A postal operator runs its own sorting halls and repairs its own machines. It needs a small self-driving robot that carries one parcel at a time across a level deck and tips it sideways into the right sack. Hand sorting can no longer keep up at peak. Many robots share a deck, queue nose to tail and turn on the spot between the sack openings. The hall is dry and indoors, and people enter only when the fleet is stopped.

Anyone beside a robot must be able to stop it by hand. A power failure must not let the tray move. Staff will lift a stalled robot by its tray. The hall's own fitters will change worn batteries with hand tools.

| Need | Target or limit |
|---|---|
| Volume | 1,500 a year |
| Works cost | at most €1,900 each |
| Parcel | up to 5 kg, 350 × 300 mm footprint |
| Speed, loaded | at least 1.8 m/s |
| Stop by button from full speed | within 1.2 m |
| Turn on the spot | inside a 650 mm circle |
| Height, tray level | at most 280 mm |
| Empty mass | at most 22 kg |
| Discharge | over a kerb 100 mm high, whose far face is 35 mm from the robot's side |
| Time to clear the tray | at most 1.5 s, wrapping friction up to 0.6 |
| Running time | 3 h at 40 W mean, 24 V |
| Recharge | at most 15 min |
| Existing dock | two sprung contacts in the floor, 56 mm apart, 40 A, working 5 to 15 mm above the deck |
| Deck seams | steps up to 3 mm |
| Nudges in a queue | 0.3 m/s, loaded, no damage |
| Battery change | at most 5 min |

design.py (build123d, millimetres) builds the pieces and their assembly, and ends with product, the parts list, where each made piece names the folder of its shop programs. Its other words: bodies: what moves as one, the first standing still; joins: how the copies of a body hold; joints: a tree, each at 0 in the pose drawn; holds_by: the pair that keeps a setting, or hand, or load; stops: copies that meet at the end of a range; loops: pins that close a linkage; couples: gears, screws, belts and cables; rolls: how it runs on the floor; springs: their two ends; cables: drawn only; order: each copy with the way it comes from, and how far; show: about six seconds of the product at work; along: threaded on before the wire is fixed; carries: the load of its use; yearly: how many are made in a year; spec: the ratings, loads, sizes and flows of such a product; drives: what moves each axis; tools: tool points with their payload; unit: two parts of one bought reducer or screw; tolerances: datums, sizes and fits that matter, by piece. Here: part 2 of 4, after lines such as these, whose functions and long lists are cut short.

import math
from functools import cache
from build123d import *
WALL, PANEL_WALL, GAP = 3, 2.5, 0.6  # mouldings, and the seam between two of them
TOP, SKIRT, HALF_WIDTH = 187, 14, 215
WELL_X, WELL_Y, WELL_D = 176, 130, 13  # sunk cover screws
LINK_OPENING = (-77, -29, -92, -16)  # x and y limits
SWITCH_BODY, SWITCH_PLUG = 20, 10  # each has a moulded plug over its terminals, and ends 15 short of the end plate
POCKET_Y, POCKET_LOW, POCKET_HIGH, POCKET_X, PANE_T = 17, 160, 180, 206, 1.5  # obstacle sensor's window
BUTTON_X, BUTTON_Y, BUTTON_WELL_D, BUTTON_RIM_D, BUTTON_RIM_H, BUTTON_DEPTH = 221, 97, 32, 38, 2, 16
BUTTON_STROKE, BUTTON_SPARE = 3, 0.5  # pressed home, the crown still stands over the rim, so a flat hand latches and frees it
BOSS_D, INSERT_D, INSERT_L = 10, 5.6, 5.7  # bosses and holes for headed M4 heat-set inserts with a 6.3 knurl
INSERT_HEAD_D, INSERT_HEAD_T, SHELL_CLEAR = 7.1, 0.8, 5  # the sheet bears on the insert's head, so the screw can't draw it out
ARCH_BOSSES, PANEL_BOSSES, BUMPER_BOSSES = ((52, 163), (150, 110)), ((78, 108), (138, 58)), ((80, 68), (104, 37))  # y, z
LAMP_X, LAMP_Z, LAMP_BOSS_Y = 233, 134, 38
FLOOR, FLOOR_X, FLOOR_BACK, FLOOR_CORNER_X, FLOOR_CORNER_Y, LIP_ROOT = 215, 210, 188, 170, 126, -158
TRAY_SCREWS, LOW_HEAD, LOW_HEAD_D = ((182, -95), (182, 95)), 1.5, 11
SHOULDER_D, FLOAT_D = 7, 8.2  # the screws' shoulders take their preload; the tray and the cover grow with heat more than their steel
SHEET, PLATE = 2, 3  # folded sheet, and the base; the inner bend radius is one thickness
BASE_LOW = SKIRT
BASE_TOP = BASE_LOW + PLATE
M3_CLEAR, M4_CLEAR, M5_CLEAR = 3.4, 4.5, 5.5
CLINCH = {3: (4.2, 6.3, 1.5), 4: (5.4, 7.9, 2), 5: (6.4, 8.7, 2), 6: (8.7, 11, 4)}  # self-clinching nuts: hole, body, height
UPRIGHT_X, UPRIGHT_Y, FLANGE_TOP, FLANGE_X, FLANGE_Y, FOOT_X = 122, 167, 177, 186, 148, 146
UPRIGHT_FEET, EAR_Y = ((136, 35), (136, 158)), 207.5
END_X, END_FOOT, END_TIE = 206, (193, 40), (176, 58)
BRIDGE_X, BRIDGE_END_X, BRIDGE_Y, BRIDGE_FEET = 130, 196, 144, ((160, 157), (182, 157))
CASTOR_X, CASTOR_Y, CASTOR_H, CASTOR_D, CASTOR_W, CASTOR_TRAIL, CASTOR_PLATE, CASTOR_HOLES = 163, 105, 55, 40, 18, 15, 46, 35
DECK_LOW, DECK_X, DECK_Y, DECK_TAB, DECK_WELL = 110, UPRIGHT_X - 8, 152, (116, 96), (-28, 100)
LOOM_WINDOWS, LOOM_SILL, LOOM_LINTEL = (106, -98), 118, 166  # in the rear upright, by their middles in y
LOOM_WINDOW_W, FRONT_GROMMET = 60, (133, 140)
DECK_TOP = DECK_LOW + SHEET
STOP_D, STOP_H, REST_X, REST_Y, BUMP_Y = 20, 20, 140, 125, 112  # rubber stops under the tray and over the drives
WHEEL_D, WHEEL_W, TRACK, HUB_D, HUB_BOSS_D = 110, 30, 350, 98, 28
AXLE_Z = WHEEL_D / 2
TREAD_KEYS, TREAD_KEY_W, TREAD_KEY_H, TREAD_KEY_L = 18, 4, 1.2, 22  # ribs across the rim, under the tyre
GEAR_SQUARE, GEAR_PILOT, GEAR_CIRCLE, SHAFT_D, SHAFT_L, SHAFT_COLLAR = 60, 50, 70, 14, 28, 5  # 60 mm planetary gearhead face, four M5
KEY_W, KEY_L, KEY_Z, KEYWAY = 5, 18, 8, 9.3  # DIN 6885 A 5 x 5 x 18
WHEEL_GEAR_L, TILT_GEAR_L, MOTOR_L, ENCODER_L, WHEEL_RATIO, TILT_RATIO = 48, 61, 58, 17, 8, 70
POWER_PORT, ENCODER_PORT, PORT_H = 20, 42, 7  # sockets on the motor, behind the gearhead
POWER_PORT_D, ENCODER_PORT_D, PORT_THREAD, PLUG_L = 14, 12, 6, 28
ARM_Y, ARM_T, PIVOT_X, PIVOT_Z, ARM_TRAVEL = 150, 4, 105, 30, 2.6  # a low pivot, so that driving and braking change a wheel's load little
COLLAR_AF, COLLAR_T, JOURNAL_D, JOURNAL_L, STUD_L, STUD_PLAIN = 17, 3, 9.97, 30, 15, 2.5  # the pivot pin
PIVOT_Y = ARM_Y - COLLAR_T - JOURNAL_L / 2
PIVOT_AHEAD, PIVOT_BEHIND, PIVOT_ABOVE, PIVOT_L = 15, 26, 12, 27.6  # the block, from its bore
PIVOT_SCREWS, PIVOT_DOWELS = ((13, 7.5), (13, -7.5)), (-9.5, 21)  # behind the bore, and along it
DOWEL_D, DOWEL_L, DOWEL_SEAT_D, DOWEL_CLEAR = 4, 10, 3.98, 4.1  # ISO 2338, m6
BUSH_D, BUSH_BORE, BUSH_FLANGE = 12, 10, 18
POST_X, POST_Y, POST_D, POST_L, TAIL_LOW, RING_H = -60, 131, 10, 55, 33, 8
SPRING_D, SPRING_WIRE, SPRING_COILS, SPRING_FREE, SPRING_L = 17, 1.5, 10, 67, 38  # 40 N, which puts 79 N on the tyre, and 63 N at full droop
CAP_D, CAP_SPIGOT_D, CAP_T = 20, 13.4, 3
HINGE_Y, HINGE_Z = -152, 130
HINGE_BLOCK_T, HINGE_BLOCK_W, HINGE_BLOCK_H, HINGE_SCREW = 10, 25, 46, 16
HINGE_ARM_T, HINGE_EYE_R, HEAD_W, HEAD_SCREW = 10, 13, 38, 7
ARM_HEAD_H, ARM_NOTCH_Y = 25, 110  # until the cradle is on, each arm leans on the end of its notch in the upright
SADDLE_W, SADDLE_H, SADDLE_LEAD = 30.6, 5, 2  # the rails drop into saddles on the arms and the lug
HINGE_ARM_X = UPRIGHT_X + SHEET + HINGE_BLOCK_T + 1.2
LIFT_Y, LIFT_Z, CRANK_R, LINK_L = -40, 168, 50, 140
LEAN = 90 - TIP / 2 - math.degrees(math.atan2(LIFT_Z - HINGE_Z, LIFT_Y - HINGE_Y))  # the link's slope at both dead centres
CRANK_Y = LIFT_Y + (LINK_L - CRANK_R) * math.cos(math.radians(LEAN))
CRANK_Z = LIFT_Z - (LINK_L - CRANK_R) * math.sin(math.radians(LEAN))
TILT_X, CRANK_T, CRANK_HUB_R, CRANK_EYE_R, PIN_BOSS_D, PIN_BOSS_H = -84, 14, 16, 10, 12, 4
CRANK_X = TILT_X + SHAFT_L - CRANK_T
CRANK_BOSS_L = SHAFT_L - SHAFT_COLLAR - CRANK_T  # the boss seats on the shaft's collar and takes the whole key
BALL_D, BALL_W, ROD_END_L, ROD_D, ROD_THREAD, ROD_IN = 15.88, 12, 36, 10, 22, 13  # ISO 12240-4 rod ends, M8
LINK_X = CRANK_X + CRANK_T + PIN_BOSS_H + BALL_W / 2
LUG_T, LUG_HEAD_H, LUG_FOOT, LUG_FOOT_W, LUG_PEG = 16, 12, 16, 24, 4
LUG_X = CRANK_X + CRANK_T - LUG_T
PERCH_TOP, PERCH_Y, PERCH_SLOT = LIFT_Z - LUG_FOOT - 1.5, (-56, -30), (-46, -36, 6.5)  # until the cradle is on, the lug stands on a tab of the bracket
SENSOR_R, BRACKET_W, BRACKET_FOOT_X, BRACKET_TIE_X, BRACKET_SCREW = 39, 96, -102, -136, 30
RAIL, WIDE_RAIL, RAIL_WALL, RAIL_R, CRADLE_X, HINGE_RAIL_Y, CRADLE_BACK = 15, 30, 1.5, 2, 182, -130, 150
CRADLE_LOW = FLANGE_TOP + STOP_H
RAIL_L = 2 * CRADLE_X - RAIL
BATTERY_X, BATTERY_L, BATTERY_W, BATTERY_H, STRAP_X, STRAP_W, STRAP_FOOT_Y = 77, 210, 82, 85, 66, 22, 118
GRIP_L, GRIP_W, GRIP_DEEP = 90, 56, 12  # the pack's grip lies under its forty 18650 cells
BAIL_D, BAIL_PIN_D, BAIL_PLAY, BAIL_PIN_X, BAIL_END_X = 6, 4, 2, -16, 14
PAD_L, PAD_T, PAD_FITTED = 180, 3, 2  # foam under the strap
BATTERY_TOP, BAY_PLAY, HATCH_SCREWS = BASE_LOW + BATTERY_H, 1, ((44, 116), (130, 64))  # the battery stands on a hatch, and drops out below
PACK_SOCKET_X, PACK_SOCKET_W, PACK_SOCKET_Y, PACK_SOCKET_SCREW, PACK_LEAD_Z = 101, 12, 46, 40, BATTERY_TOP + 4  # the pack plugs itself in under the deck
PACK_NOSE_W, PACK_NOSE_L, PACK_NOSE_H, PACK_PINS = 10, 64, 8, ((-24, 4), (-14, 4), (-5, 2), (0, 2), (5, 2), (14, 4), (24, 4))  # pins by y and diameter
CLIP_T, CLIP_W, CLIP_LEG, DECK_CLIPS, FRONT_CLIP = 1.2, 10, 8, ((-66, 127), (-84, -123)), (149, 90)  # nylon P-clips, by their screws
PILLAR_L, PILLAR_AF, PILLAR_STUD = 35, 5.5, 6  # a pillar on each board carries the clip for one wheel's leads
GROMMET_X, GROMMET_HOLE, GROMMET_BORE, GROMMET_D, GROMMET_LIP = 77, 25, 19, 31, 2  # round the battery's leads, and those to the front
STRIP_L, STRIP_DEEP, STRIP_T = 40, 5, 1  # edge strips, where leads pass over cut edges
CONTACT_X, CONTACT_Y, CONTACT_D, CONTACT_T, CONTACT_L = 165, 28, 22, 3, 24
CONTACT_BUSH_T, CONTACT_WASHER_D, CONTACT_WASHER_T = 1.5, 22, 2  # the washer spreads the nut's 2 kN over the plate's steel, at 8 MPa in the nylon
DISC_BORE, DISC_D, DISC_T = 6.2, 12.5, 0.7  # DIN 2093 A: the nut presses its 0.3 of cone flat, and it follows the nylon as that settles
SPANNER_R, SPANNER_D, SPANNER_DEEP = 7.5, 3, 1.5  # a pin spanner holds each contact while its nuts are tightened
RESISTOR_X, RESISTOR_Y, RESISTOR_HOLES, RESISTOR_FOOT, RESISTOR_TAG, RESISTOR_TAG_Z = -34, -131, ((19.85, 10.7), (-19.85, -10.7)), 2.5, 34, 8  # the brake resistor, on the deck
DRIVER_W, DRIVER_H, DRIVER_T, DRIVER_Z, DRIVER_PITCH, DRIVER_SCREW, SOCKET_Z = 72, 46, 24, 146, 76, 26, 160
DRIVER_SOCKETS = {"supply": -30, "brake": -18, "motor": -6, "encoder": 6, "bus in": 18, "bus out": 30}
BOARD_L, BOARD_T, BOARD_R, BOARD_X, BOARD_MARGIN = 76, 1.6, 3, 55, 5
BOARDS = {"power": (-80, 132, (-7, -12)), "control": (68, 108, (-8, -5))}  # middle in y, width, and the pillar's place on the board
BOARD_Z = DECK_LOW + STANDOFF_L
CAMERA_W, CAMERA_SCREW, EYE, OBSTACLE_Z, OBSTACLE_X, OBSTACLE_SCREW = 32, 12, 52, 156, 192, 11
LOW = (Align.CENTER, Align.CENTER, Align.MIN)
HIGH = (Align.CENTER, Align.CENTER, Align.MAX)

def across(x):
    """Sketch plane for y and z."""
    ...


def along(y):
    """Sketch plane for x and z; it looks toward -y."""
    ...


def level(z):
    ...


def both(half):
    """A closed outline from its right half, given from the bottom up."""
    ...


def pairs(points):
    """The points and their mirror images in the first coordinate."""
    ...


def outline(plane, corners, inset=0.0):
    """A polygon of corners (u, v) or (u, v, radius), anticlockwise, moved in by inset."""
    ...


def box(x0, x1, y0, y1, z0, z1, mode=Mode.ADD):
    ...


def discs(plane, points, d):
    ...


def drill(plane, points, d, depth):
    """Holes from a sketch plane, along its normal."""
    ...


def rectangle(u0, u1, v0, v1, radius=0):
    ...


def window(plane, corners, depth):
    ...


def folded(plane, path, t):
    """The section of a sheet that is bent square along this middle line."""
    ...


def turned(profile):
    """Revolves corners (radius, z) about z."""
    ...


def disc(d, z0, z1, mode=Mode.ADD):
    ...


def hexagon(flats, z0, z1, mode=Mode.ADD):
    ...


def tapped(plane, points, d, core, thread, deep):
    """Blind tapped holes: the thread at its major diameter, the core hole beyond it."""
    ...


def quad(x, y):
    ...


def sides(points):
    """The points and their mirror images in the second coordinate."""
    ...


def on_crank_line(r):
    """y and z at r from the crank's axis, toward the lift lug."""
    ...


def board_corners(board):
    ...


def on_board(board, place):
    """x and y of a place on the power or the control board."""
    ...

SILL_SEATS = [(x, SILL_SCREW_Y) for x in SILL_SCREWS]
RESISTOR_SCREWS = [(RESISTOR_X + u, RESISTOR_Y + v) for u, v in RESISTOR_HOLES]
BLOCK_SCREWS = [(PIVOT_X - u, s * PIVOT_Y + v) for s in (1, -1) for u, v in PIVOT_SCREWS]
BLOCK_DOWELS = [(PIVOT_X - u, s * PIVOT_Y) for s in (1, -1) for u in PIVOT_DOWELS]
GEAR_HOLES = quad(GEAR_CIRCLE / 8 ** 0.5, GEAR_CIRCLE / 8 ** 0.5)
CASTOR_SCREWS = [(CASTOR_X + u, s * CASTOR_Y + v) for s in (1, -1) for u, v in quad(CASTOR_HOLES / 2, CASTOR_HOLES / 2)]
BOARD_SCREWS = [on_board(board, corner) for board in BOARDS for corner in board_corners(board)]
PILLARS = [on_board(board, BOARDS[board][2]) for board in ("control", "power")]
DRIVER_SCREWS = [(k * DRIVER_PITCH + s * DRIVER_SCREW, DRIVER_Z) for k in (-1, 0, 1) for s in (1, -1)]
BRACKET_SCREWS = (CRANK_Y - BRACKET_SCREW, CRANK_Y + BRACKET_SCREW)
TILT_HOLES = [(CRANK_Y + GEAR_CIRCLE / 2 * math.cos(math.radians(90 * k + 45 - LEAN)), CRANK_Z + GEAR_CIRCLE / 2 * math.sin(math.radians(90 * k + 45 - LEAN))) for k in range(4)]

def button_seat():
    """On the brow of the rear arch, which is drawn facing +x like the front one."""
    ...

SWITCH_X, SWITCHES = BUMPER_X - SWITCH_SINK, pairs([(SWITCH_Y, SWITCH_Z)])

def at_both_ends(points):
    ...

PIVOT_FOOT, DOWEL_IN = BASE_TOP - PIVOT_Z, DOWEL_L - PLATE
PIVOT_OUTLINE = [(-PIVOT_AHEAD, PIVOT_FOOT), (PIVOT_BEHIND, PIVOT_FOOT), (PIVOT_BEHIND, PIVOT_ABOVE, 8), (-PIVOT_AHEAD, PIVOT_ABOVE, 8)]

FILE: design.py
BORE_LEAD = 0.5


def lead_in(part, d):
    chamfer([e for e in part.edges().filter_by(GeomType.CIRCLE) if abs(e.radius - d / 2) < 0.001], BORE_LEAD)


@cache
def make_pivot_block():
    """The bore lies along z, the foot toward -y."""
    with BuildPart() as block:
        extrude(outline(Plane.XY, PIVOT_OUTLINE), PIVOT_L / 2, both=True)
        disc(BUSH_D, -PIVOT_L, PIVOT_L, Mode.SUBTRACT)  # H7
        lead_in(block, BUSH_D)
        foot = Plane((0, PIVOT_FOOT, 0), x_dir=(1, 0, 0), z_dir=(0, 1, 0))
        tapped(foot, PIVOT_SCREWS, 5, 4.2, 11, 14)
        tapped(foot, [(x, 0) for x in PIVOT_DOWELS], DOWEL_SEAT_D, 3.8, DOWEL_IN + 0.5, DOWEL_IN + 1.5)
    return block.part


@cache
def make_pivot_pin():
    """From hexagon bar. The collar's face, on which the arm is clamped, is z = 0; the journal goes down."""
    end = -COLLAR_T - JOURNAL_L
    with BuildPart() as pin:
        turned([(0, end), (JOURNAL_D / 2 - 0.5, end), (JOURNAL_D / 2, end + 0.5), (JOURNAL_D / 2, -COLLAR_T), (4, -COLLAR_T), (4, STUD_L - 0.8), (3.2, STUD_L), (0, STUD_L)])  # M8
        hexagon(COLLAR_AF, -COLLAR_T, 0)
        tapped(level(end), [(0, 0)], 5, 4.2, 12, 15)
    return pin.part


@cache
def make_spring_post():
    with BuildPart() as post:
        disc(POST_D, 0, POST_L)
        chamfer(post.edges().filter_by(GeomType.CIRCLE), 0.5)
        for end in (Plane.XY, Plane((0, 0, POST_L), z_dir=(0, 0, -1))):
            tapped(end, [(0, 0)], 5, 4.2, 11, 14)
    return post.part


@cache
def make_spring_cap():
    with BuildPart() as cap:
        r = CAP_SPIGOT_D / 2
        turned([(M5_CLEAR / 2, 0), (r - 0.5, 0), (r, 0.5), (r, CAP_T), (CAP_D / 2, CAP_T), (CAP_D / 2, 2 * CAP_T), (M5_CLEAR / 2, 2 * CAP_T)])
    return cap.part


@cache
def make_wheel_spring():
    with BuildPart() as spring:
        disc(SPRING_D, 0, SPRING_L)
        disc(SPRING_D - 2 * SPRING_WIRE, 0, SPRING_L, Mode.SUBTRACT)
    return spring.part


HUB_LOW = ARM_Y + SHAFT_COLLAR - TRACK / 2
HUB_HIGH = ARM_Y + SHAFT_L + 0.5 - TRACK / 2


@cache
def tread_keys():
    """The ribs carry the torque into the tyre, and their ends hold it sideways."""
    r = HUB_D / 2
    with BuildPart() as key:
        for way in (1, -1):
            extrude(outline(Plane.XY, rectangle(r - 2, r + TREAD_KEY_H, -TREAD_KEY_W / 2, TREAD_KEY_W / 2)), way * TREAD_KEY_L / 2, taper=2)
    with BuildPart() as keys:
        with PolarLocations(0, TREAD_KEYS, 180 / TREAD_KEYS):
            add(key.part)
    return keys.part


def hub_casting(bore, stock=0.0):
    """About z, with the tyre's middle at z = 0."""
    r, w, boss = HUB_D / 2, WHEEL_W / 2, HUB_BOSS_D / 2
    with BuildPart() as hub:
        turned([(bore / 2 + (0.55 if stock else 0), HUB_LOW - stock), (boss - 0.6, HUB_LOW - stock), (boss, -2, 2), (r - 4.2, -2, 2), (r - 3.6, -w), (r - 0.6, -w), (r, 0),
                (r - 0.6, w), (r - 3.6, w), (r - 4.2, 2, 2), (boss, 2, 1), (boss - 0.1, HUB_HIGH + stock), (bore / 2, HUB_HIGH + stock)])
        with BuildSketch(level(-2)) as holes:
            with PolarLocations(30, 6):
                Circle(9)
        extrude(holes.sketch, 4, taper=-2, mode=Mode.SUBTRACT)
        add(tread_keys())
    return hub.part


@cache
def make_wheel_hub():
    with BuildPart() as hub:
        add(hub_casting(SHAFT_D))  # H7
        lead_in(hub, SHAFT_D)
        box(0, KEYWAY, -KEY_W / 2, KEY_W / 2, -30, 30, Mode.SUBTRACT)
    return hub.part


@cache
def make_tyre():
    r, w, out = HUB_D / 2, WHEEL_W / 2, WHEEL_D / 2
    with BuildPart() as tyre:
        turned([(r - 0.6, -w), (out - 0.4, -w, 3), (out, 0), (out - 0.4, w, 3), (r - 0.6, w), (r, 0)])
        add(tread_keys(), mode=Mode.SUBTRACT)
    return tyre.part


# ---- Tray tilt
@cache
def make_tilt_bracket():
    web, low, high, face = TILT_X + PLATE / 2, BASE_TOP + PLATE / 2, FLANGE_TOP + PLATE / 2, across(TILT_X)
    with BuildPart() as bracket:
        extrude(folded(along(CRANK_Y), [(BRACKET_FOOT_X - 10, low), (web, low), (web, high), (BRACKET_TIE_X - 9, high)], PLATE), BRACKET_W / 2, both=True)
        perch, (y0, y1, slot), middle = PERCH_TOP - PLATE / 2, PERCH_SLOT, LUG_X + LUG_T / 2
        extrude(folded(along(PERCH_Y[1]), [(web, perch - 26), (web, perch), (LUG_X + LUG_T, perch)], PLATE), PERCH_Y[1] - PERCH_Y[0])
        box(TILT_X, TILT_X + PLATE, PERCH_Y[1], CRANK_Y - BRACKET_W / 2, perch - 26, perch - 9)
        window(level(PERCH_TOP - PLATE), rectangle(middle - slot / 2, middle + slot / 2, y0, y1, 3), PLATE)
        drill(face, [(CRANK_Y, CRANK_Z)], GEAR_PILOT + 0.2, PLATE)
        drill(face, TILT_HOLES, M5_CLEAR, PLATE)
        drill(face, [on_crank_line(SENSOR_R), on_crank_line(-SENSOR_R)], 8, PLATE)  # M8 x 1
        window(face, rectangle(CRANK_Y - 30, CRANK_Y + 30, 30, 54, 8), PLATE)
        window(level(FLANGE_TOP), rectangle(BRACKET_TIE_X + 12, TILT_X - 10, CRANK_Y - 32, CRANK_Y + 32, 8), PLATE)
        drill(level(BASE_TOP), [(BRACKET_FOOT_X, y) for y in BRACKET_SCREWS], CLINCH[5][0], PLATE)
        drill(level(FLANGE_TOP), [(BRACKET_TIE_X, y) for y in BRACKET_SCREWS], M4_CLEAR, PLATE)
    return bracket.part


def lever(ends):
    """The outline round circles (x, y, radius)."""
    with BuildSketch() as sketch:
        (x0, y0, r0), (x1, y1, r1) = ends
        turn = math.acos((r0 - r1) / math.hypot(x1 - x0, y1 - y0))
        touch = lambda x, y, r, s: (x + r * math.cos(math.atan2(y1 - y0, x1 - x0) + s * turn), y + r * math.sin(math.atan2(y1 - y0, x1 - x0) + s * turn))
        Polygon(touch(*ends[0], -1), touch(*ends[1], -1), touch(*ends[1], 1), touch(*ends[0], 1), align=None)
        for x, y, r in ends:
            with Locations((x, y)):
                Circle(r)
    return sketch.sketch


def hanger(r, y, rise):
    """An eye of radius r about the origin under a head, whose saddle has its middle at (y, rise)."""
    neck, top = rise - ARM_HEAD_H, rise + SADDLE_H
    with BuildSketch() as sketch:
        touch = lambda x, s: math.atan2(neck, x) + s * math.acos(r / math.hypot(x, neck))
        a, b = touch(y + HEAD_W / 2, -1), touch(y - HEAD_W / 2, 1)
        Polygon((r * math.cos(a), r * math.sin(a)), (y + HEAD_W / 2, neck), (y + HEAD_W / 2, top), (y - HEAD_W / 2, top), (y - HEAD_W / 2, neck), (r * math.cos(b), r * math.sin(b)), align=None)
        Circle(r)
    return sketch.sketch


def saddle(y, rise, t):
    """The seat of a rail, with its lead-in and two threads."""
    half, top = SADDLE_W / 2, rise + SADDLE_H
    window(Plane.XY.shift_origin((y, 0, 0)), both([(half, rise), (half, top - SADDLE_LEAD), (half + SADDLE_LEAD, top)]), t)
    tapped(Plane((y, rise, t / 2), x_dir=(1, 0, 0), z_dir=(0, -1, 0)), pairs([(HEAD_SCREW, 0)]), 5, 4.2, 11, 14)


@cache
def make_crank():
    with BuildPart() as crank:
        extrude(lever([(0, 0, CRANK_HUB_R), (CRANK_R, 0, CRANK_EYE_R)]), CRANK_T)
        extrude(discs(level(CRANK_T), [(CRANK_R, 0)], PIN_BOSS_D), PIN_BOSS_H)
        drill(Plane.XY, [(CRANK_R, 0)], 8, CRANK_T + PIN_BOSS_H)  # M8
        disc(HUB_BOSS_D, -CRANK_BOSS_L, 0)
        disc(SHAFT_D, -CRANK_BOSS_L, CRANK_T, Mode.SUBTRACT)  # H7
        lead_in(crank, SHAFT_D)
        box(0, KEYWAY, -KEY_W / 2, KEY_W / 2, -CRANK_BOSS_L, CRANK_T, Mode.SUBTRACT)
        drill(Plane((0, 0, CRANK_T / 2), z_dir=(-1, 0, 0)), [(0, 0)], 5, CRANK_HUB_R)  # M5 set screw
    return crank.part


LINK_ROD_L = LINK_L - 2 * (ROD_END_L - ROD_IN)


@cache
def make_link_rod():
    half = LINK_ROD_L / 2
    with BuildPart() as rod:
        end = [(3.2, half), (4, half - 0.8), (4, half - ROD_THREAD), (3, half - ROD_THREAD), (3, half - ROD_THREAD - 2.5), (ROD_D / 2, half - ROD_THREAD - 2.5)]  # M8, with its relief
        turned([(0, -half), *[(r, -z) for r, z in end], *end[::-1], (0, half)])
    return rod.part


LUG_RISE, PEG_IN = CRADLE_LOW - LIFT_Z, DOWEL_L - LUG_PEG
LUG_OUTLINE = both([(LUG_FOOT_W / 2, -LUG_FOOT), (HEAD_W / 2, LUG_RISE - LUG_HEAD_H), (HEAD_W / 2, LUG_RISE + SADDLE_H)])


@cache
def make_lift_lug():
    """Of steel, so that it outweighs the link while it stands on the bracket's tab."""
    with BuildPart() as lug:
        extrude(outline(Plane.XY, LUG_OUTLINE), LUG_T)
        disc(PIN_BOSS_D, LUG_T, LUG_T + PIN_BOSS_H)
        disc(8, 0, LUG_T + PIN_BOSS_H, Mode.SUBTRACT)  # M8
        saddle(0, LUG_RISE, LUG_T)
        tapped(Plane((0, -LUG_FOOT, LUG_T / 2), z_dir=(0, 1, 0)), [(0, 0)], DOWEL_SEAT_D, 3.8, PEG_IN + 0.5, PEG_IN + 1.5)
    return lug.part


@cache
def make_hinge_arm():
    with BuildPart() as arm:
        extrude(hanger(HINGE_EYE_R, HINGE_RAIL_Y - HINGE_Y, CRADLE_LOW - HINGE_Z), HINGE_ARM_T)
        disc(BUSH_D, 0, HINGE_ARM_T, Mode.SUBTRACT)  # H7
        lead_in(arm, BUSH_D)
        saddle(HINGE_RAIL_Y - HINGE_Y, CRADLE_LOW - HINGE_Z, HINGE_ARM_T)
    return arm.part


@cache
def make_hinge_block():
    with BuildPart() as block:
        Box(HINGE_BLOCK_W, HINGE_BLOCK_H, HINGE_BLOCK_T, align=LOW)
        drill(Plane.XY, [(0, 0)], 8, HINGE_BLOCK_T)  # M8
        drill(Plane.XY, sides([(0, HINGE_SCREW)]), 5, HINGE_BLOCK_T)  # M5
    return block.part


def rail(width, length):
    """Box tube along x, lying on z = 0."""
    section = rectangle(-width / 2, width / 2, 0, RAIL, RAIL_R)
    extrude(outline(across(0), section), length / 2, both=True)
    extrude(outline(across(0), section, RAIL_WALL), length / 2, both=True, mode=Mode.SUBTRACT)


HINGE_RAIL_HOLES = at_both_ends([(HINGE_ARM_X + HINGE_ARM_T / 2, HEAD_SCREW)])
LIFT_RAIL_HOLES = sides([(LUG_X + LUG_T / 2, HEAD_SCREW)])
ACCESS_D, SET_D, RIVET_NUT_D, RIVET_HEAD_D = 9.5, 6, 6, 7
CROSS_RAIL_L = 2 * CRADLE_BACK


def bolted_rail(holes):
    """The screws bear inside, on the lower wall."""
    with BuildPart() as tube:
        rail(WIDE_RAIL, RAIL_L)
        drill(Plane.XY, holes, SET_D, RAIL / 2)
        drill(level(RAIL / 2), holes, ACCESS_D, RAIL / 2)
    return tube.part


@cache
def make_hinge_rail():
    return bolted_rail(HINGE_RAIL_HOLES)


@cache
def make_lift_rail():
    return bolted_rail(LIFT_RAIL_HOLES)


@cache
def make_rest_rail():
    with BuildPart() as tube:
        rail(RAIL, RAIL_L)
        drill(Plane.XY, [(0, 0)], 4, RAIL / 2)  # vent for welding
    return tube.part


@cache
def make_cross_rail():
    with BuildPart() as tube:
        rail(RAIL, CROSS_RAIL_L)
        with Locations(*[(y, 0, RAIL) for _, y in TRAY_SCREWS]):
            CounterSinkHole(RIVET_NUT_D / 2, RIVET_HEAD_D / 2, RAIL / 2, 90)
    return tube.part


# ---- Electrics
@cache
def make_charging_contact():
    with BuildPart() as contact:
        r = CONTACT_D / 2
        turned([(0, -CONTACT_T), (r - 1.5, -CONTACT_T), (r, 1.5 - CONTACT_T), (r, 0), (3, 0), (3, CONTACT_L - 0.6), (2.4, CONTACT_L), (0, CONTACT_L)])  # M6
        drill(level(-CONTACT_T), pairs([(SPANNER_R, 0)]), SPANNER_D, SPANNER_DEEP)
    return contact.part


def bare_board(name):
    _, width, pillar = BOARDS[name]
    with BuildPart() as board:
        extrude(outline(Plane.XY, rectangle(-BOARD_L / 2, BOARD_L / 2, -width / 2, width / 2, BOARD_R)), BOARD_T)
        drill(Plane.XY, [*board_corners(name), pillar], 3.2, BOARD_T)
    return board.part


@cache
def make_power_board():
    return bare_board("power")


@cache
def make_control_board():
    return bare_board("control")


# ---- Bought units, by their outsides
def square(side, cut):
    return both([(side / 2 - cut, -side / 2), (side / 2, cut - side / 2), (side / 2, side / 2 - cut), (side / 2 - cut, side / 2)])


BEARING_D, BEARING_BORE, BEARING_W, BEARING_Z = 35, 17, 10, (-9, -21)  # 6003-2RS, two in each gearhead


@cache
def make_gearhead(length):
    """The flange's face is z = 0 and the shaft points to +z."""
    with BuildPart() as housing:
        extrude(outline(Plane.XY, square(GEAR_SQUARE, 3)), -9)
        disc(GEAR_SQUARE - 2, -length, 0)
        extrude(outline(level(-length), square(GEAR_SQUARE, 6)), 14)
        disc(GEAR_PILOT - 0.04, 0, 3)
        disc(BEARING_BORE + 1, 0, 3, Mode.SUBTRACT)
        disc(BEARING_D, -22, 1, Mode.SUBTRACT)
        disc(48, -length + 4, -22, Mode.SUBTRACT)
        disc(16, -length, -22, Mode.SUBTRACT)
        drill(Plane.XY, GEAR_HOLES, 5, -9)
    return housing.part


@cache
def make_gear_bearing():
    with BuildPart() as bearing:
        turned(rectangle(BEARING_BORE / 2, BEARING_D / 2, 0, BEARING_W, 0.5))
    return bearing.part


@cache
def make_gear_shaft(length):
    """The planet carrier with the keyed output shaft."""
    with BuildPart() as shaft:
        r, collar = SHAFT_D / 2 - 0.01, BEARING_BORE / 2 - 0.02
        turned([(6, -length + 5), (23, -length + 5), (23, -23), (11, -23), (11, BEARING_Z[1] - 0.05), (collar, BEARING_Z[1] - 0.05), (collar, SHAFT_COLLAR), (r, SHAFT_COLLAR),
                (r, SHAFT_L - 0.5), (r - 0.5, SHAFT_L), (2.5, SHAFT_L), (2.5, SHAFT_L - 14), (0, SHAFT_L - 14), (0, -27), (6, -27)])
        with BuildSketch(across(SHAFT_D / 2 - 3)) as seat:
            with Locations((0, KEY_Z + KEY_L / 2)):
                SlotOverall(KEY_L, KEY_W, rotation=90)
        extrude(seat.sketch, 3, mode=Mode.SUBTRACT)
    return shaft.part


@cache
def make_key():
    with BuildPart() as key:
        with BuildSketch(across(SHAFT_D / 2 - 3)):
            with Locations((0, KEY_Z + KEY_L / 2)):
                SlotOverall(KEY_L, KEY_W, rotation=90)
        extrude(amount=KEY_W)
    return key.part


@cache
def make_motor(brake=0):
    """Case, stator, brake if any, and encoder; its face is z = 0, its sockets look along +y."""
    with BuildPart() as motor:
        extrude(outline(Plane.XY, square(GEAR_SQUARE, 6)), -MOTOR_L)
        if brake:
            disc(56, -MOTOR_L - brake, -MOTOR_L)
        disc(36 if brake else 54, -MOTOR_L - brake - ENCODER_L, -MOTOR_L - brake)
        chamfer(motor.edges().sort_by(Axis.Z)[0], 2)
        for z, d in ((POWER_PORT, POWER_PORT_D), (ENCODER_PORT, ENCODER_PORT_D)):
            extrude(discs(along(GEAR_SQUARE / 2 + PORT_H), [(0, -z)], d), PORT_H)
        disc(30, -MOTOR_L + 10, -10, Mode.SUBTRACT)
        disc(8.04, -MOTOR_L - 8, 0, Mode.SUBTRACT)
    return motor.part


@cache
def make_motor_plug(d):
    """It seats on the socket's mouth at z = 0, with its coupling nut over the thread."""
    r = d / 2
    with BuildPart() as plug:
        turned([(0, 0), (r, 0), (r, -PORT_THREAD), (r + 1.5, -PORT_THREAD), (r + 1.5, 5), (r, 5), (r, PLUG_L - 6), (r - 2.5, PLUG_L), (0, PLUG_L)])
    return plug.part


@cache
def make_rotor():
    """Magnets and shaft, with the sun pinion at its tip."""
    with BuildPart() as rotor:
        disc(8, -MOTOR_L - 7.9, 6)
        disc(29, -MOTOR_L + 10.1, -10.1)
        disc(11, 6, 19)
    return rotor.part


@cache
def make_castor_plate():
    """The plate's top is z = 0; the wheel trails at -x."""
    with BuildPart() as plate:
        extrude(outline(Plane.XY, rectangle(-CASTOR_PLATE / 2, CASTOR_PLATE / 2, -CASTOR_PLATE / 2, CASTOR_PLATE / 2, 4)), -2)
        disc(30, -6, -2)
        disc(8, -11, -6)
        disc(16, -12.5, -10.6)
        drill(Plane.XY, quad(CASTOR_HOLES / 2, CASTOR_HOLES / 2), M4_CLEAR, -2)
    return plate.part


CASTOR_AXLE = CASTOR_D / 2 - CASTOR_H


@cache
def make_castor_fork():
    with BuildPart() as fork:
        disc(32, -10.5, -6.1)
        cheek = [(-CASTOR_TRAIL - 7, CASTOR_AXLE - 7, 6), (-CASTOR_TRAIL + 6, CASTOR_AXLE - 7, 6), (10, -10), (-10, -10), (-CASTOR_TRAIL - 7, -26, 6)]
        for y in (CASTOR_W / 2 + 2.2, -CASTOR_W / 2 - 0.2):
            extrude(outline(along(y), cheek), 2)
        extrude(discs(along(0), [(-CASTOR_TRAIL, CASTOR_AXLE)], 6), CASTOR_W / 2 + 3, both=True)
        disc(8.1, -11, -6, Mode.SUBTRACT)
    return fork.part


@cache
def make_castor_wheel():
    with BuildPart() as wheel:
        turned([(3.04, -CASTOR_W / 2), (CASTOR_D / 2, -CASTOR_W / 2, 4), (CASTOR_D / 2, CASTOR_W / 2, 4), (3.04, CASTOR_W / 2)])
    return wheel.part


@cache
def make_rod_end():
    """The bore lies along z, the shank along +x."""
    with BuildPart() as end:
        turned([(0, -4.5), (11, -4.5, 1.3), (11, 4.5, 1.3), (0, 4.5)])
        extrude(discs(across(9.5), [(0, 0)], 12.5), ROD_END_L - 9.5)
        with BuildSketch(across(ROD_END_L)):
            RegularPolygon(7, 6, major_radius=False)
        extrude(amount=-5)
        drill(across(ROD_END_L), [(0, 0)], 8, -16)
        Sphere(BALL_D / 2 + 0.03, mode=Mode.SUBTRACT)
    return end.part


@cache
def make_rod_end_ball():
    with BuildPart() as ball:
        Sphere(BALL_D / 2)
        Box(BALL_D + 1, BALL_D + 1, BALL_W, mode=Mode.INTERSECT)
        Cylinder(4, BALL_D, mode=Mode.SUBTRACT)
    return ball.part


@cache
def make_bush(length):
    """The flange seats on z = 0 and the body goes down."""
    with BuildPart() as bush:
        r = BUSH_BORE / 2 + 0.02
        turned([(r, 1 - length), (BUSH_D / 2 - 0.3, 1 - length), (BUSH_D / 2, 1.8 - length), (BUSH_D / 2, 0), (BUSH_FLANGE / 2, 0), (BUSH_FLANGE / 2, 1), (r, 1)])
    return bush.part


@cache
def make_shoulder_screw(length):
    with BuildPart() as screw:
        turned([(0, -length - 13), (3.3, -length - 13), (4, -length - 12.3), (4, -length), (4.99, -length), (4.99, 0), (8, 0), (8, 7, 0.8), (0, 7)])
        hexagon(5, 3, 7, Mode.SUBTRACT)
    return screw.part


@cache
def make_rubber_stop():
    with BuildPart() as stop:
        turned([(0, -10), (3, -10), (3, 0), (STOP_D / 2, 0), (STOP_D / 2, STOP_H, 2), (0, STOP_H)])
    return stop.part


@cache
def make_ring(bore, d, t):
    with BuildPart() as ring:
        turned(rectangle(bore / 2, d / 2, 0, t))
    return ring.part


@cache
def make_battery():
    with BuildPart() as pack:
        Box(BATTERY_W, BATTERY_L, BATTERY_H, align=LOW)
        fillet(pack.edges(), 4)
        with Locations((PACK_SOCKET_X - BATTERY_X, 0, BATTERY_H)):
            Box(PACK_NOSE_W + 0.6, PACK_NOSE_L + 0.6, PACK_NOSE_H, align=HIGH, mode=Mode.SUBTRACT)
        for y, d in PACK_PINS:
            drill(level(BATTERY_H - PACK_NOSE_H), [(PACK_SOCKET_X - BATTERY_X, y)], d, -7)
        window(Plane.XY, rectangle(-GRIP_W / 2, GRIP_W / 2, -GRIP_L / 2, GRIP_L / 2, 8), GRIP_DEEP)
        # The grip's bail folds flat on two pins, and is drawn in one with the case
        root, half = BAIL_PIN_X - BAIL_D / 2, GRIP_L / 2 - BAIL_PLAY
        leg = [(BAIL_END_X, half, 8), (root, half), (root, half - BAIL_D), (BAIL_END_X - BAIL_D, half - BAIL_D, 2)]
        extrude(outline(level(GRIP_DEEP / 2), [*leg, *[(x, -y, *r) for x, y, *r in leg[::-1]]]), BAIL_D / 2, both=True)
        for y in (GRIP_L / 2, -half):
            extrude(discs(along(y), [(BAIL_PIN_X, GRIP_DEEP / 2)], BAIL_PIN_D), BAIL_PLAY)
    return pack.part


@cache
def make_battery_socket():
    """Hangs under z = 0. Its nose floats by 1 and leads the pins in: discharge, charge and CAN."""
    seat = BATTERY_TOP - DECK_LOW
    with BuildPart() as socket:
        Box(PACK_SOCKET_W, 2 * PACK_SOCKET_Y, -seat - 0.5, align=HIGH)
        Box(PACK_NOSE_W, PACK_NOSE_L, PACK_NOSE_H - seat - 0.5, align=HIGH)
        chamfer(socket.edges().group_by(Axis.Z)[0], 2)
        for y, d in PACK_PINS:
            extrude(discs(level(seat - PACK_NOSE_H + 0.5), [(0, y)], d), -6)
        drill(Plane.XY, sides([(0, PACK_SOCKET_SCREW)]), 3, -7)
    return socket.part


@cache
def make_brake_resistor():
    with BuildPart() as resistor:
        box(-24.5, 24.5, -7, 7, 0, 15)
        for x, y in RESISTOR_HOLES:
            box(x - 4.65, x + 4.65, 0, math.copysign(14, y), 0, RESISTOR_FOOT)
        extrude(discs(across(0), [(0, RESISTOR_TAG_Z)], 3), RESISTOR_TAG + 2, both=True)
        drill(Plane.XY, RESISTOR_HOLES, 3.2, RESISTOR_FOOT)
    return resistor.part


@cache
def make_battery_pad():
    with BuildPart() as pad:
        Box(STRAP_W - 2, PAD_L, PAD_T, align=HIGH)
    return pad.part


@cache
def make_servo_driver():
    """Its back lies on x = 0 and its sockets look toward -x."""
    with BuildPart() as driver:
        box(-DRIVER_T, 0, -DRIVER_W / 2, DRIVER_W / 2, -DRIVER_H / 2, DRIVER_H / 2)
        fillet(driver.edges().filter_by(Axis.X), 2)
        for k in range(-5, 6):
            box(-DRIVER_T, 6 - DRIVER_T, 6 * k - 1.5, 6 * k + 1.5, -DRIVER_H / 2, 4, Mode.SUBTRACT)
        for y in DRIVER_SOCKETS.values():
            box(-DRIVER_T - 5, -DRIVER_T, y - 5, y + 5, SOCKET_Z - DRIVER_Z - 5, SOCKET_Z - DRIVER_Z + 5)
        drill(across(0), pairs([(DRIVER_SCREW, 0)]), 4, -8)
    return driver.part


@cache
def make_floor_camera():
    """Hangs under z = 0, with a ring light round its lens."""
    with BuildPart() as camera:
        extrude(outline(Plane.XY, rectangle(-CAMERA_W / 2, CAMERA_W / 2, -CAMERA_W / 2, CAMERA_W / 2, 3)), -14)
        disc(36, -20, -14)
        disc(22, -20, -17, Mode.SUBTRACT)
        disc(14, -24, -17)
        disc(10, 0, 6)
        drill(Plane.XY, sides([(0, CAMERA_SCREW)]), 3, -7)
    return camera.part


@cache
def make_obstacle_sensor():
    with BuildPart() as sensor:
        box(-9, 10, -18, 18, 0, 22)
        fillet(sensor.edges().filter_by(Axis.X), 2)
        extrude(discs(across(10), pairs([(7, 14)]), 10), 1.5)
        box(-13, -9, -5, 5, 5, 11)
        drill(Plane.XY, sides([(0, OBSTACLE_SCREW)]), 3, 7)
    return sensor.part

@cache
def make_lamp(half, low, socket, leds):
    """A potted LED module; its face is x = 0, its screws lie on z = 0."""
    with BuildPart() as lamp:
        extrude(outline(across(0), rectangle(-half, half, low, 14, 3)), -2.5)
        for y, z in leds:
            box(0, 1.6, y - 2.5, y + 2.5, z - 2.5, z + 2.5)
        box(-7, -2.5, socket - 5, socket + 5, -3, 3)
        drill(across(0), pairs([(LAMP_BOSS_Y, 0)]), M3_CLEAR, -2.5)
    return lamp.part


@cache
def make_inductive_switch():
    with BuildPart() as switch:
        disc(8, -30, 0)
        disc(6, -34, -30)
    return switch.part


@cache
def make_panel_switch():
    """Drawn in one with its plunger and its moulded plug"""
    end = -SWITCH_BODY - SWITCH_PLUG
    with BuildPart() as switch:
        turned([(0, end), (8, end, 1), (8, -SWITCH_BODY), (10, -SWITCH_BODY), (10, -16), (11, -16), (11, 0), (12.5, 0), (12, 2), (8.5, 2), (8.5, 1), (8, 1), (8, 2.4), (0, 2.4)])
    return switch.part


@cache
def make_stop_button():
    with BuildPart() as button:
        turned([(0, -24), (7.5, -24), (7.5, -10), (8, -10), (8, 0), (10, 0), (10, 4), (4.05, 4), (4.05, -8), (0, -8)])
        for x, y in quad(2.5, 4):
            box(x - 1.4, x + 1.4, y - 0.25, y + 0.25, -29, -24)
    return button.part


@cache
def make_stop_button_head():
    with BuildPart() as head:
        rim = BUTTON_DEPTH + BUTTON_RIM_H
        turned([(0, -4), (4, -4), (4, 4 + BUTTON_STROKE), (12, 4 + BUTTON_STROKE), (12, rim, 4), (5, rim + BUTTON_STROKE + BUTTON_SPARE, 12), (0, rim + BUTTON_STROKE + BUTTON_SPARE)])
    return head.part


@cache
def make_contact_bush():
    with BuildPart() as bush:
        turned([(3.1, -1.3), (6, -1.3), (6, 0), (13, 0), (13, CONTACT_BUSH_T), (3.1, CONTACT_BUSH_T)])
    return bush.part


@cache
def make_grommet():
    """The sheet lies from z = 0 up."""
    bore, neck, rim = GROMMET_BORE / 2, GROMMET_HOLE / 2, GROMMET_D / 2
    with BuildPart() as grommet:
        turned([(bore, -GROMMET_LIP, 1), (rim, -GROMMET_LIP, 1), (rim, 0), (neck, 0), (neck, SHEET), (rim, SHEET), (rim, SHEET + GROMMET_LIP, 1), (bore, SHEET + GROMMET_LIP, 1)])
    return grommet.part


@cache
def make_edge_strip():
    """It runs along x on an edge at z = 0, with the sheet below."""
    inner, outer = SHEET / 2, SHEET / 2 + STRIP_T
    with BuildPart() as strip:
        extrude(outline(across(0), [(0, 0), (inner, 0), (inner, -STRIP_DEEP), (outer, -STRIP_DEEP), (outer, STRIP_T, 1.5), (-outer, STRIP_T, 1.5), (-outer, -STRIP_DEEP), (-inner, -STRIP_DEEP), (-inner, 0)]), STRIP_L / 2, both=True)
    return strip.part


@cache
def make_pillar():
    with BuildPart() as pillar:
        hexagon(PILLAR_AF, 0, PILLAR_L)
        disc(3, -PILLAR_STUD, 0)
        disc(3, PILLAR_L - 8, PILLAR_L, Mode.SUBTRACT)
    return pillar.part


@cache
def make_ring_terminal():
    with BuildPart() as lug:
        extrude(lever([(0, 0, 6), (-13, 0, 3)]), 1)
        extrude(discs(across(-12), [(0, 3.5)], 7), -10)
        disc(6.4, 0, 1, Mode.SUBTRACT)
    return lug.part


@cache
def make_tube_plug():
    with BuildPart() as plug:
        extrude(outline(Plane.XY, rectangle(-RAIL / 2, RAIL / 2, -RAIL / 2, RAIL / 2, RAIL_R)), 2)
        extrude(outline(Plane.XY, rectangle(-RAIL / 2, RAIL / 2, -RAIL / 2, RAIL / 2, RAIL_R), RAIL_WALL - 0.03), -10)
    return plug.part


# ---- Fasteners
HEADS = {"ISO7380": {3: (5.7, 1.65), 4: (7.6, 2.2), 5: (9.5, 2.75), 8: (14, 4.4)}, "ISO4762": {5: (8.5, 5)}}


@cache
def make_screw(standard, d, length):
    r = d / 2
    shank = [(0, -length), (0.78 * r, -length), (r, 0.12 * d - length)]
    with BuildPart() as screw:
        if standard == "ISO4026":
            turned([*shank, (r, 0), (0, 0)])
            hexagon(r, -0.4 * d, 0, Mode.SUBTRACT)
        elif standard == "TAPPING":
            turned([(0, -length), (0.1 * d, -length), (r, 0.8 * d - length), (r, 0), (0.95 * d, 0), (0.95 * d, 0.83 * d, 0.4 * d), (0, 0.83 * d)])
        else:
            head, high = HEADS[standard][d]
            top = [(head / 2, 0.15 * high), (0.42 * head, 0.6 * high), (0.24 * head, high)] if standard == "ISO7380" else [(head / 2, 0.9 * high), (0.45 * head, high)]
            turned([*shank, (r, 0), (head / 2, 0), *top, (0, high)])
            hexagon(0.6 * d if standard == "ISO7380" else 0.78 * d, 0.4 * high, high, Mode.SUBTRACT)
    return screw.part


@cache
def make_step_screw(step, length):
    """A low head on a shoulder as long as the plastic is thick, and an M4 thread of this length."""
    end = -step - length
    with BuildPart() as screw:
        turned([(0, end), (1.5, end), (2, end + 0.5), (2, -step), (SHOULDER_D / 2, -step), (SHOULDER_D / 2, 0), (LOW_HEAD_D / 2, 0), (LOW_HEAD_D / 2, LOW_HEAD, 0.4), (0, LOW_HEAD)])
        hexagon(3, -0.7, LOW_HEAD, Mode.SUBTRACT)
    return screw.part


@cache
def make_dowel():
    with BuildPart() as dowel:
        disc(DOWEL_D, 0, DOWEL_L)
        chamfer(dowel.edges().filter_by(GeomType.CIRCLE), 0.4)
    return dowel.part


@cache
def make_nut(d, flats, high, collar=0):
    with BuildPart() as nut:
        hexagon(flats, 0, high)
        if collar:
            disc(0.94 * flats, high, high + collar)
        disc(d, 0, high + collar, Mode.SUBTRACT)
    return nut.part


@cache
def make_clinch_nut(d):
    hole, body, high = CLINCH[d]
    with BuildPart() as nut:
        turned([(d / 2, -0.9), (hole / 2, -0.9), (hole / 2, 0), (body / 2, 0), (body / 2, high), (d / 2, high)])
    return nut.part


@cache
def make_insert():
    """The top of its head is z = 0. The knurl, which melts into the hole's wall, is left out"""
    with BuildPart() as insert:
        turned([(2, -INSERT_L), (INSERT_D / 2, -INSERT_L), (INSERT_D / 2, -INSERT_HEAD_T), (INSERT_HEAD_D / 2, -INSERT_HEAD_T), (INSERT_HEAD_D / 2, 0), (2, 0)])
    return insert.part


@cache
def make_rivet_nut():
    """Its small countersunk head is flush with z = 0. The collar that forms behind the wall is left out"""
    with BuildPart() as nut:
        r, head = RIVET_NUT_D / 2, RIVET_HEAD_D / 2
        turned([(2, -9), (r, -9), (r, r - head), (head, 0), (2.35, 0), (2.35, -4), (2, -4)])
    return nut.part


@cache
def make_clip(d, screw=4):
    """The screw's axis is z, and the cables run along y."""
    r, b, x = (d + CLIP_T) / 2, 1 + CLIP_T / 2, -d / 2 - CLIP_LEG
    axis, upper = r + CLIP_T / 2, 1.5 * CLIP_T + 0.2
    fall = math.degrees(math.asin((axis - upper - b) / (r + b)))
    heel = x + (r + b) * math.cos(math.radians(fall))
    with BuildPart() as clip:
        with BuildLine(Plane.XZ) as path:
            Line((5, CLIP_T / 2), (x, CLIP_T / 2))
            CenterArc((x, axis), r, -90, -270 - fall)
            CenterArc((heel, upper + b), b, 180 - fall, 90 + fall)
            Line((heel, upper), (5, upper))
        sweep(outline(across(5), rectangle(-CLIP_W / 2, CLIP_W / 2, 0, CLIP_T)), path.line)
        disc(screw + 0.4, 0, 3, Mode.SUBTRACT)
    return clip.part


@cache
def make_brush_strip():
    """The bristles of the two strips meet over the link's opening and part round the link. Only their roots are drawn"""
    with BuildPart() as brush:
        box(-9, -1, -40, 40, 0, 3)
        box(-1, 1.5, -38, 38, 0.5, 2.5)
    return brush.part


# ---- Where the copies stand. Pairs are listed front then rear, or left then right.
UP, DOWN, AHEAD, ASTERN, LEFT, RIGHT = (0, 0, 1), (0, 0, -1), (1, 0, 0), (-1, 0, 0), (0, 1, 0), (0, -1, 0)
HERE, TURNED, OVER = Location(), Rot(0, 0, 180), Rot(180, 0, 0)
HANDS = (1, -1)


def at(point, z=UP, x=None):
    return Plane(point, x_dir=x or (LEFT if abs(z[0]) > 0.9 else AHEAD), z_dir=z).location


def flat(points, z, way):
    return [at((x, y, z), way) for x, y in points]


def upright_places(points, x, way):
    return [at((x, y, z), way) for y, z in points]


def each_end(places):
    return [end * place for end in (HERE, TURNED) for place in places]


DRIVES = each_end([at((0, ARM_Y, AXLE_Z), LEFT, ASTERN)])
WHEELS = [drive * Pos(0, 0, TRACK / 2 - ARM_Y) for drive in DRIVES]
DOWN_LINK = (0, math.cos(math.radians(LEAN)), -math.sin(math.radians(LEAN)))
UP_LINK = tuple(-v for v in DOWN_LINK)
TILT = at((TILT_X, CRANK_Y, CRANK_Z), AHEAD, DOWN_LINK)
CRANK = TILT * Pos(0, 0, CRANK_X - TILT_X)
CRANK_PIN, LIFT_PIN = (LINK_X, *on_crank_line(-CRANK_R)), (LINK_X, LIFT_Y, LIFT_Z)
ROD_ENDS = [at(CRANK_PIN, AHEAD, UP_LINK), at(LIFT_PIN, AHEAD, DOWN_LINK)]
CASTORS = [(e * CASTOR_X, e * s * CASTOR_Y) for e in HANDS for s in HANDS]
BUTTON = TURNED * button_seat().location * Pos(0, 0, -BUTTON_DEPTH)
MAIN_SWITCH, RELEASE = (TURNED * at((SWITCH_X, y, z), AHEAD, UP) for y, z in SWITCHES)
MOTORS = [*[d * Pos(0, 0, -WHEEL_GEAR_L) for d in DRIVES], TILT * Pos(0, 0, -TILT_GEAR_L)]
PIVOTS = [at((PIVOT_X, s * ARM_Y, PIVOT_Z), (0, s, 0), UP) for s in HANDS]
PIVOT_ENDS = [pivot * Pos(0, 0, -COLLAR_T - JOURNAL_L) * OVER for pivot in PIVOTS]
CONTACTS, POSTS = sides([(CONTACT_X, CONTACT_Y)]), sides([(POST_X, POST_Y)])
CLIPS = [at((*DECK_CLIPS[0], DECK_TOP), UP, LEFT), at((*DECK_CLIPS[1], DECK_TOP), UP, RIGHT), at((*FRONT_CLIP, FLANGE_TOP - SHEET), DOWN, ASTERN)]
WHEEL_CLIPS = [at((x, y, BOARD_Z + BOARD_T + PILLAR_L), UP, RIGHT) for x, y in PILLARS]
WEB_MIDDLE, DECK_MIDDLE, STRIP_X = UPRIGHT_X + SHEET / 2, DECK_LOW + SHEET / 2, 2 + STRIP_L / 2 - DECK_X
STRIPS = {"Rear upright-1": [at((-WEB_MIDDLE, y, LOOM_SILL), UP, LEFT) for y in LOOM_WINDOWS],
          "Deck-1": [at((STRIP_X, DECK_WELL[1], DECK_MIDDLE), RIGHT, AHEAD), *[at((DECK_X, y, DECK_MIDDLE), AHEAD, LEFT) for _, y in CONTACTS]],
          "Castor bridge-1": [at((BRIDGE_X, y, CASTOR_H + SHEET / 2), ASTERN, LEFT) for _, y in CONTACTS]}
SHELL_BOSSES = pairs([*ARCH_BOSSES, *PANEL_BOSSES, *BUMPER_BOSSES])
BRACKET_FEET, BRACKET_TIES = ([(x, y) for y in BRACKET_SCREWS] for x in (BRACKET_FOOT_X, BRACKET_TIE_X))
WEB_OUT, END_IN, FOOT_TOP, SENSOR_TIP = UPRIGHT_X + SHEET, END_X - SHEET, BASE_TOP + SHEET, CRANK_X - 1
WASHER_TOP = BASE_TOP + CONTACT_BUSH_T + CONTACT_WASHER_T
NUT_TOP = WASHER_TOP + DISC_T + 5.2

PLACES = {
    "Base plate": [HERE], "Front upright": [HERE], "Rear upright": [TURNED], "Deck": [HERE], "Battery strap": [HERE], "Tilt bracket": [HERE],
    "Castor bridge": [HERE, TURNED], "End plate": [HERE, TURNED],
    "Top cover": [HERE], "Front arch": [HERE], "Rear arch": [TURNED], "Front panel": [HERE], "Rear panel": [TURNED], "Tee lens": [HERE], "Bar lens": [TURNED],
    "Bumper": [HERE], "Rear bumper": [TURNED], "Sill": [HERE, TURNED], "Tray": [HERE],
    "Sensor window": [at((POCKET_X, 0, (POCKET_LOW + POCKET_HIGH) / 2), AHEAD)],
    "Button well": [BUTTON * Pos(0, 0, BUTTON_DEPTH)], "Stop button": [BUTTON], "Stop button head": [BUTTON], "Stop button nut": [BUTTON * Pos(0, 0, -2) * OVER],
    "Left arm": [HERE], "Right arm": [HERE],
    "Pivot block": [at((PIVOT_X, s * PIVOT_Y, PIVOT_Z), LEFT, ASTERN) for s in HANDS],
    "Pivot bush": [at((PIVOT_X, s * PIVOT_Y + k * PIVOT_L / 2, PIVOT_Z), (0, k, 0)) for s in HANDS for k in HANDS],
    "Pivot pin": PIVOTS, "Pivot nut": [pivot * Pos(0, 0, ARM_T) for pivot in PIVOTS], "Pivot washer": PIVOT_ENDS,
    "Dowel": flat(BLOCK_DOWELS, BASE_TOP + DOWEL_IN, DOWN) + flat([(LUG_X + LUG_T / 2, LIFT_Y)], LIFT_Z - LUG_FOOT + PEG_IN, DOWN),
    "Spring post": flat(POSTS, BASE_TOP, UP), "Droop stop": flat(POSTS, BASE_TOP, UP), "Wheel spring": flat(POSTS, TAIL_LOW + ARM_T, UP), "Spring cap": flat(POSTS, BASE_TOP + POST_L, UP),
    "Bump stop": flat(sides([(0, BUMP_Y)]), DECK_LOW, DOWN), "Rest pad": flat(pairs([(REST_X, REST_Y)]), FLANGE_TOP, UP),
    "Wheel gearhead": DRIVES, "Wheel gearhead shaft": DRIVES, "Wheel gearhead bearing": [d * Pos(0, 0, z) for d in DRIVES for z in BEARING_Z],
    "Wheel motor": MOTORS[:2], "Wheel motor rotor": MOTORS[:2],
    "Tilt gearhead": [TILT], "Tilt gearhead shaft": [TILT], "Tilt gearhead bearing": [TILT * Pos(0, 0, z) for z in BEARING_Z],
    "Tilt motor": MOTORS[2:], "Tilt motor rotor": MOTORS[2:],
    **{name: [motor * at((0, GEAR_SQUARE / 2 + PORT_H, -depth), LEFT) for motor in MOTORS] for name, depth in (("Motor plug", POWER_PORT), ("Encoder plug", ENCODER_PORT))},
    "Key": [*DRIVES, TILT], "Wheel hub": WHEELS, "Tyre": WHEELS, "Hub washer": [w * Pos(0, 0, HUB_HIGH) for w in WHEELS],
    "Castor plate": flat(CASTORS, CASTOR_H, UP), "Castor fork": flat(CASTORS, CASTOR_H, UP), "Castor wheel": flat([(x - CASTOR_TRAIL, y) for x, y in CASTORS], CASTOR_D / 2, LEFT),
    "Crank": [CRANK], "Rod end": ROD_ENDS, "Rod end ball": ROD_ENDS, "Link rod": [at((Vector(CRANK_PIN) + Vector(LIFT_PIN)) / 2, UP_LINK)],
    "Link nut": [end * at((ROD_END_L, 0, 0), AHEAD) for end in ROD_ENDS], "Lift lug": [at((LUG_X, LIFT_Y, LIFT_Z), AHEAD)],
    "Hinge block": [at((e * WEB_OUT, HINGE_Y, HINGE_Z), (e, 0, 0)) for e in HANDS],
    "Hinge arm": [at((x, HINGE_Y, HINGE_Z), AHEAD) for x in (HINGE_ARM_X, -HINGE_ARM_X - HINGE_ARM_T)],
    "Hinge bush": [at((e * HINGE_ARM_X, HINGE_Y, HINGE_Z), (-e, 0, 0)) for e in HANDS],
    "Hinge bolt": [at((e * (WEB_OUT + HINGE_BLOCK_T + 12), HINGE_Y, HINGE_Z), (e, 0, 0)) for e in HANDS],
    "Hinge rail": [Pos(0, HINGE_RAIL_Y, CRADLE_LOW)], "Lift rail": [Pos(0, LIFT_Y, CRADLE_LOW)], "Rest rail": [Pos(0, REST_Y, CRADLE_LOW)],
    "Cross rail": [at((e * CRADLE_X, 0, CRADLE_LOW), UP, LEFT) for e in HANDS],
    "Tube plug": [at((e * CRADLE_X, s * CRADLE_BACK, CRADLE_LOW + RAIL / 2), (0, s, 0)) for e in HANDS for s in HANDS],
    "Battery": [Pos(BATTERY_X, 0, BASE_LOW)], "Battery pad": [Pos(STRAP_X, 0, BATTERY_TOP + PAD_FITTED)], "Battery hatch": [HERE],
    "Battery socket": [Pos(PACK_SOCKET_X, 0, DECK_LOW)], "Brake resistor": [Pos(RESISTOR_X, RESISTOR_Y, DECK_TOP)],
    "Loom clip": CLIPS[:1], "Lamp lead clip": CLIPS[1:2], "Sensor lead clip": CLIPS[2:], "Wheel lead clip": WHEEL_CLIPS, "Clip pillar": flat(PILLARS, BOARD_Z + BOARD_T, UP),
    "Grommet": [Pos(GROMMET_X, 0, DECK_LOW), at((UPRIGHT_X, *FRONT_GROMMET), AHEAD)], "Edge strip": [place for places in STRIPS.values() for place in places],
    "Brush strip": [at((x, sum(LINK_OPENING[2:]) / 2, TOP - WALL), DOWN, way) for x, way in zip(LINK_OPENING, (AHEAD, ASTERN))],
    "Servo driver": [Pos(UPRIGHT_X, k * DRIVER_PITCH, DRIVER_Z) for k in (1, -1, 0)],
    "Power board": [Pos(*on_board("power", (0, 0)), BOARD_Z)], "Control board": [Pos(*on_board("control", (0, 0)), BOARD_Z)],
    "Floor camera": [Pos(0, 0, DECK_LOW)], "Obstacle sensor": [Pos(OBSTACLE_X, 0, OBSTACLE_Z)],
    "Front lamp": [Pos(LAMP_X, 0, LAMP_Z)], "Rear lamp": [TURNED * Pos(LAMP_X, 0, LAMP_Z)],
    "Inductive switch": upright_places([on_crank_line(-SENSOR_R), on_crank_line(SENSOR_R)], SENSOR_TIP, AHEAD),
    "Switch nut": [at((TILT_X, *on_crank_line(s * SENSOR_R)), ASTERN, (0, -DOWN_LINK[2], DOWN_LINK[1])) for s in (-1, 1)],
    "Main switch": [MAIN_SWITCH], "Main switch nut": [MAIN_SWITCH * Pos(0, 0, -WALL) * OVER], "Brake release": [RELEASE], "Brake release nut": [RELEASE * Pos(0, 0, -WALL) * OVER],
    "Charging contact": flat(CONTACTS, BASE_LOW - CONTACT_BUSH_T, UP), "Contact bush": flat(CONTACTS, BASE_LOW, DOWN) + flat(CONTACTS, BASE_TOP, UP),
    "Contact washer": flat(CONTACTS, BASE_TOP + CONTACT_BUSH_T, UP), "Contact spring washer": flat(CONTACTS, WASHER_TOP, UP),
    "Contact nut": flat(CONTACTS, WASHER_TOP + DISC_T, UP), "Ring terminal": flat(CONTACTS, NUT_TOP, UP), "Terminal nut": flat(CONTACTS, NUT_TOP + 1, UP),
    # Threads that are clinched, upset or melted in
    "Upright foot nut": each_end(flat(sides(UPRIGHT_FEET), FOOT_TOP, UP)), "Bridge foot nut": each_end(flat(sides(BRIDGE_FEET), FOOT_TOP, UP)),
    "End foot nut": each_end(flat(sides([END_FOOT]), FOOT_TOP, UP)), "Strap nut": flat(sides([(STRAP_X, STRAP_FOOT_Y)]), FOOT_TOP, UP),
    "Bracket foot nut": flat(BRACKET_FEET, BASE_TOP + PLATE, UP), "Bracket tie nut": flat(BRACKET_TIES, FLANGE_TOP - SHEET, DOWN),
    "Cover nut": each_end(flat(sides([(WELL_X, WELL_Y)]), FLANGE_TOP - SHEET, DOWN)), "End tie nut": each_end(flat(sides([END_TIE]), FLANGE_TOP - 2 * SHEET, DOWN)),
    "Castor nut": each_end(flat(CASTOR_SCREWS, CASTOR_H + SHEET, UP)), "Deck nut": each_end(upright_places(pairs([DECK_TAB]), UPRIGHT_X - SHEET, ASTERN)),
    "Rest pad nut": flat(pairs([(REST_X, REST_Y)]), FLANGE_TOP - SHEET, DOWN), "Bump stop nut": flat(sides([(0, BUMP_Y)]), DECK_TOP, UP),
    "Hatch nut": flat(sides(HATCH_SCREWS), BASE_TOP, UP), "Clip nut": [clip * Pos(0, 0, -SHEET) * OVER for clip in CLIPS],
    "Resistor nut": flat(RESISTOR_SCREWS, DECK_LOW, DOWN), "Board standoff": flat(BOARD_SCREWS + PILLARS, DECK_LOW, UP), "Rivet nut": flat([(e * x, y) for e in HANDS for x, y in TRAY_SCREWS], CRADLE_LOW + RAIL, UP),
    "Shell insert": each_end(upright_places(SHELL_BOSSES, END_X, ASTERN)), "Sill insert": each_end(flat(SILL_SEATS, BASE_TOP, DOWN)),
    # Screws
    "Upright screw": each_end(flat(sides(UPRIGHT_FEET), BASE_LOW, DOWN)), "Bridge screw": each_end(flat(sides(BRIDGE_FEET), BASE_LOW, DOWN)),
    "End foot screw": each_end(flat(sides([END_FOOT]), BASE_LOW, DOWN)), "Strap screw": flat(sides([(STRAP_X, STRAP_FOOT_Y)]), BASE_LOW, DOWN),
    "Bracket foot screw": flat(BRACKET_FEET, BASE_LOW, DOWN), "Bracket tie screw": flat(BRACKET_TIES, FLANGE_TOP + PLATE, UP),
    "Pivot block screw": flat(BLOCK_SCREWS, BASE_LOW, DOWN), "Pivot screw, thread lock": [end * Pos(0, 0, 2) for end in PIVOT_ENDS],
    "Post screw": flat(POSTS, BASE_LOW, DOWN), "Spring cap screw": flat(POSTS, BASE_TOP + POST_L + 2 * CAP_T, UP),
    "Gearhead screw": [unit * Pos(u, v, t) for unit, t in ((DRIVES[0], ARM_T), (DRIVES[1], ARM_T), (TILT, PLATE)) for u, v in GEAR_HOLES],
    "Hub screw, thread lock": [w * Pos(0, 0, HUB_HIGH + 2) for w in WHEELS],
    "Crank set screw, thread lock": [CRANK * at((0.01 - SHAFT_D / 2 - 8, 0, CRANK_T / 2), ASTERN)],
    "Link bolt, thread lock": [end * Pos(0, 0, BALL_W / 2) for end in ROD_ENDS],
    "Hinge block screw": [at((e * UPRIGHT_X, HINGE_Y, HINGE_Z + s * HINGE_SCREW), (-e, 0, 0)) for e in HANDS for s in HANDS],
    "Cradle screw": flat([(x, HINGE_RAIL_Y + y) for x, y in HINGE_RAIL_HOLES] + [(x, LIFT_Y + y) for x, y in LIFT_RAIL_HOLES], CRADLE_LOW + RAIL_WALL, UP),
    "Tray screw, locking patch": flat(pairs(TRAY_SCREWS), FLOOR - LOW_HEAD, UP), "Cover screw": flat(quad(WELL_X, WELL_Y), FLANGE_TOP + PANEL_WALL, UP),
    "End tie screw": each_end(flat(sides([END_TIE]), FLANGE_TOP, UP)), "Castor screw, thread lock": each_end(flat(CASTOR_SCREWS, CASTOR_H - 2, DOWN)),
    "Deck screw": each_end(upright_places(pairs([DECK_TAB]), WEB_OUT, AHEAD)), "Driver screw, thread lock": upright_places(DRIVER_SCREWS, WEB_OUT, AHEAD),
    "Shell screw": each_end(upright_places(SHELL_BOSSES, END_IN, ASTERN)), "Sill screw": each_end(flat(SILL_SEATS, BASE_LOW, DOWN)),
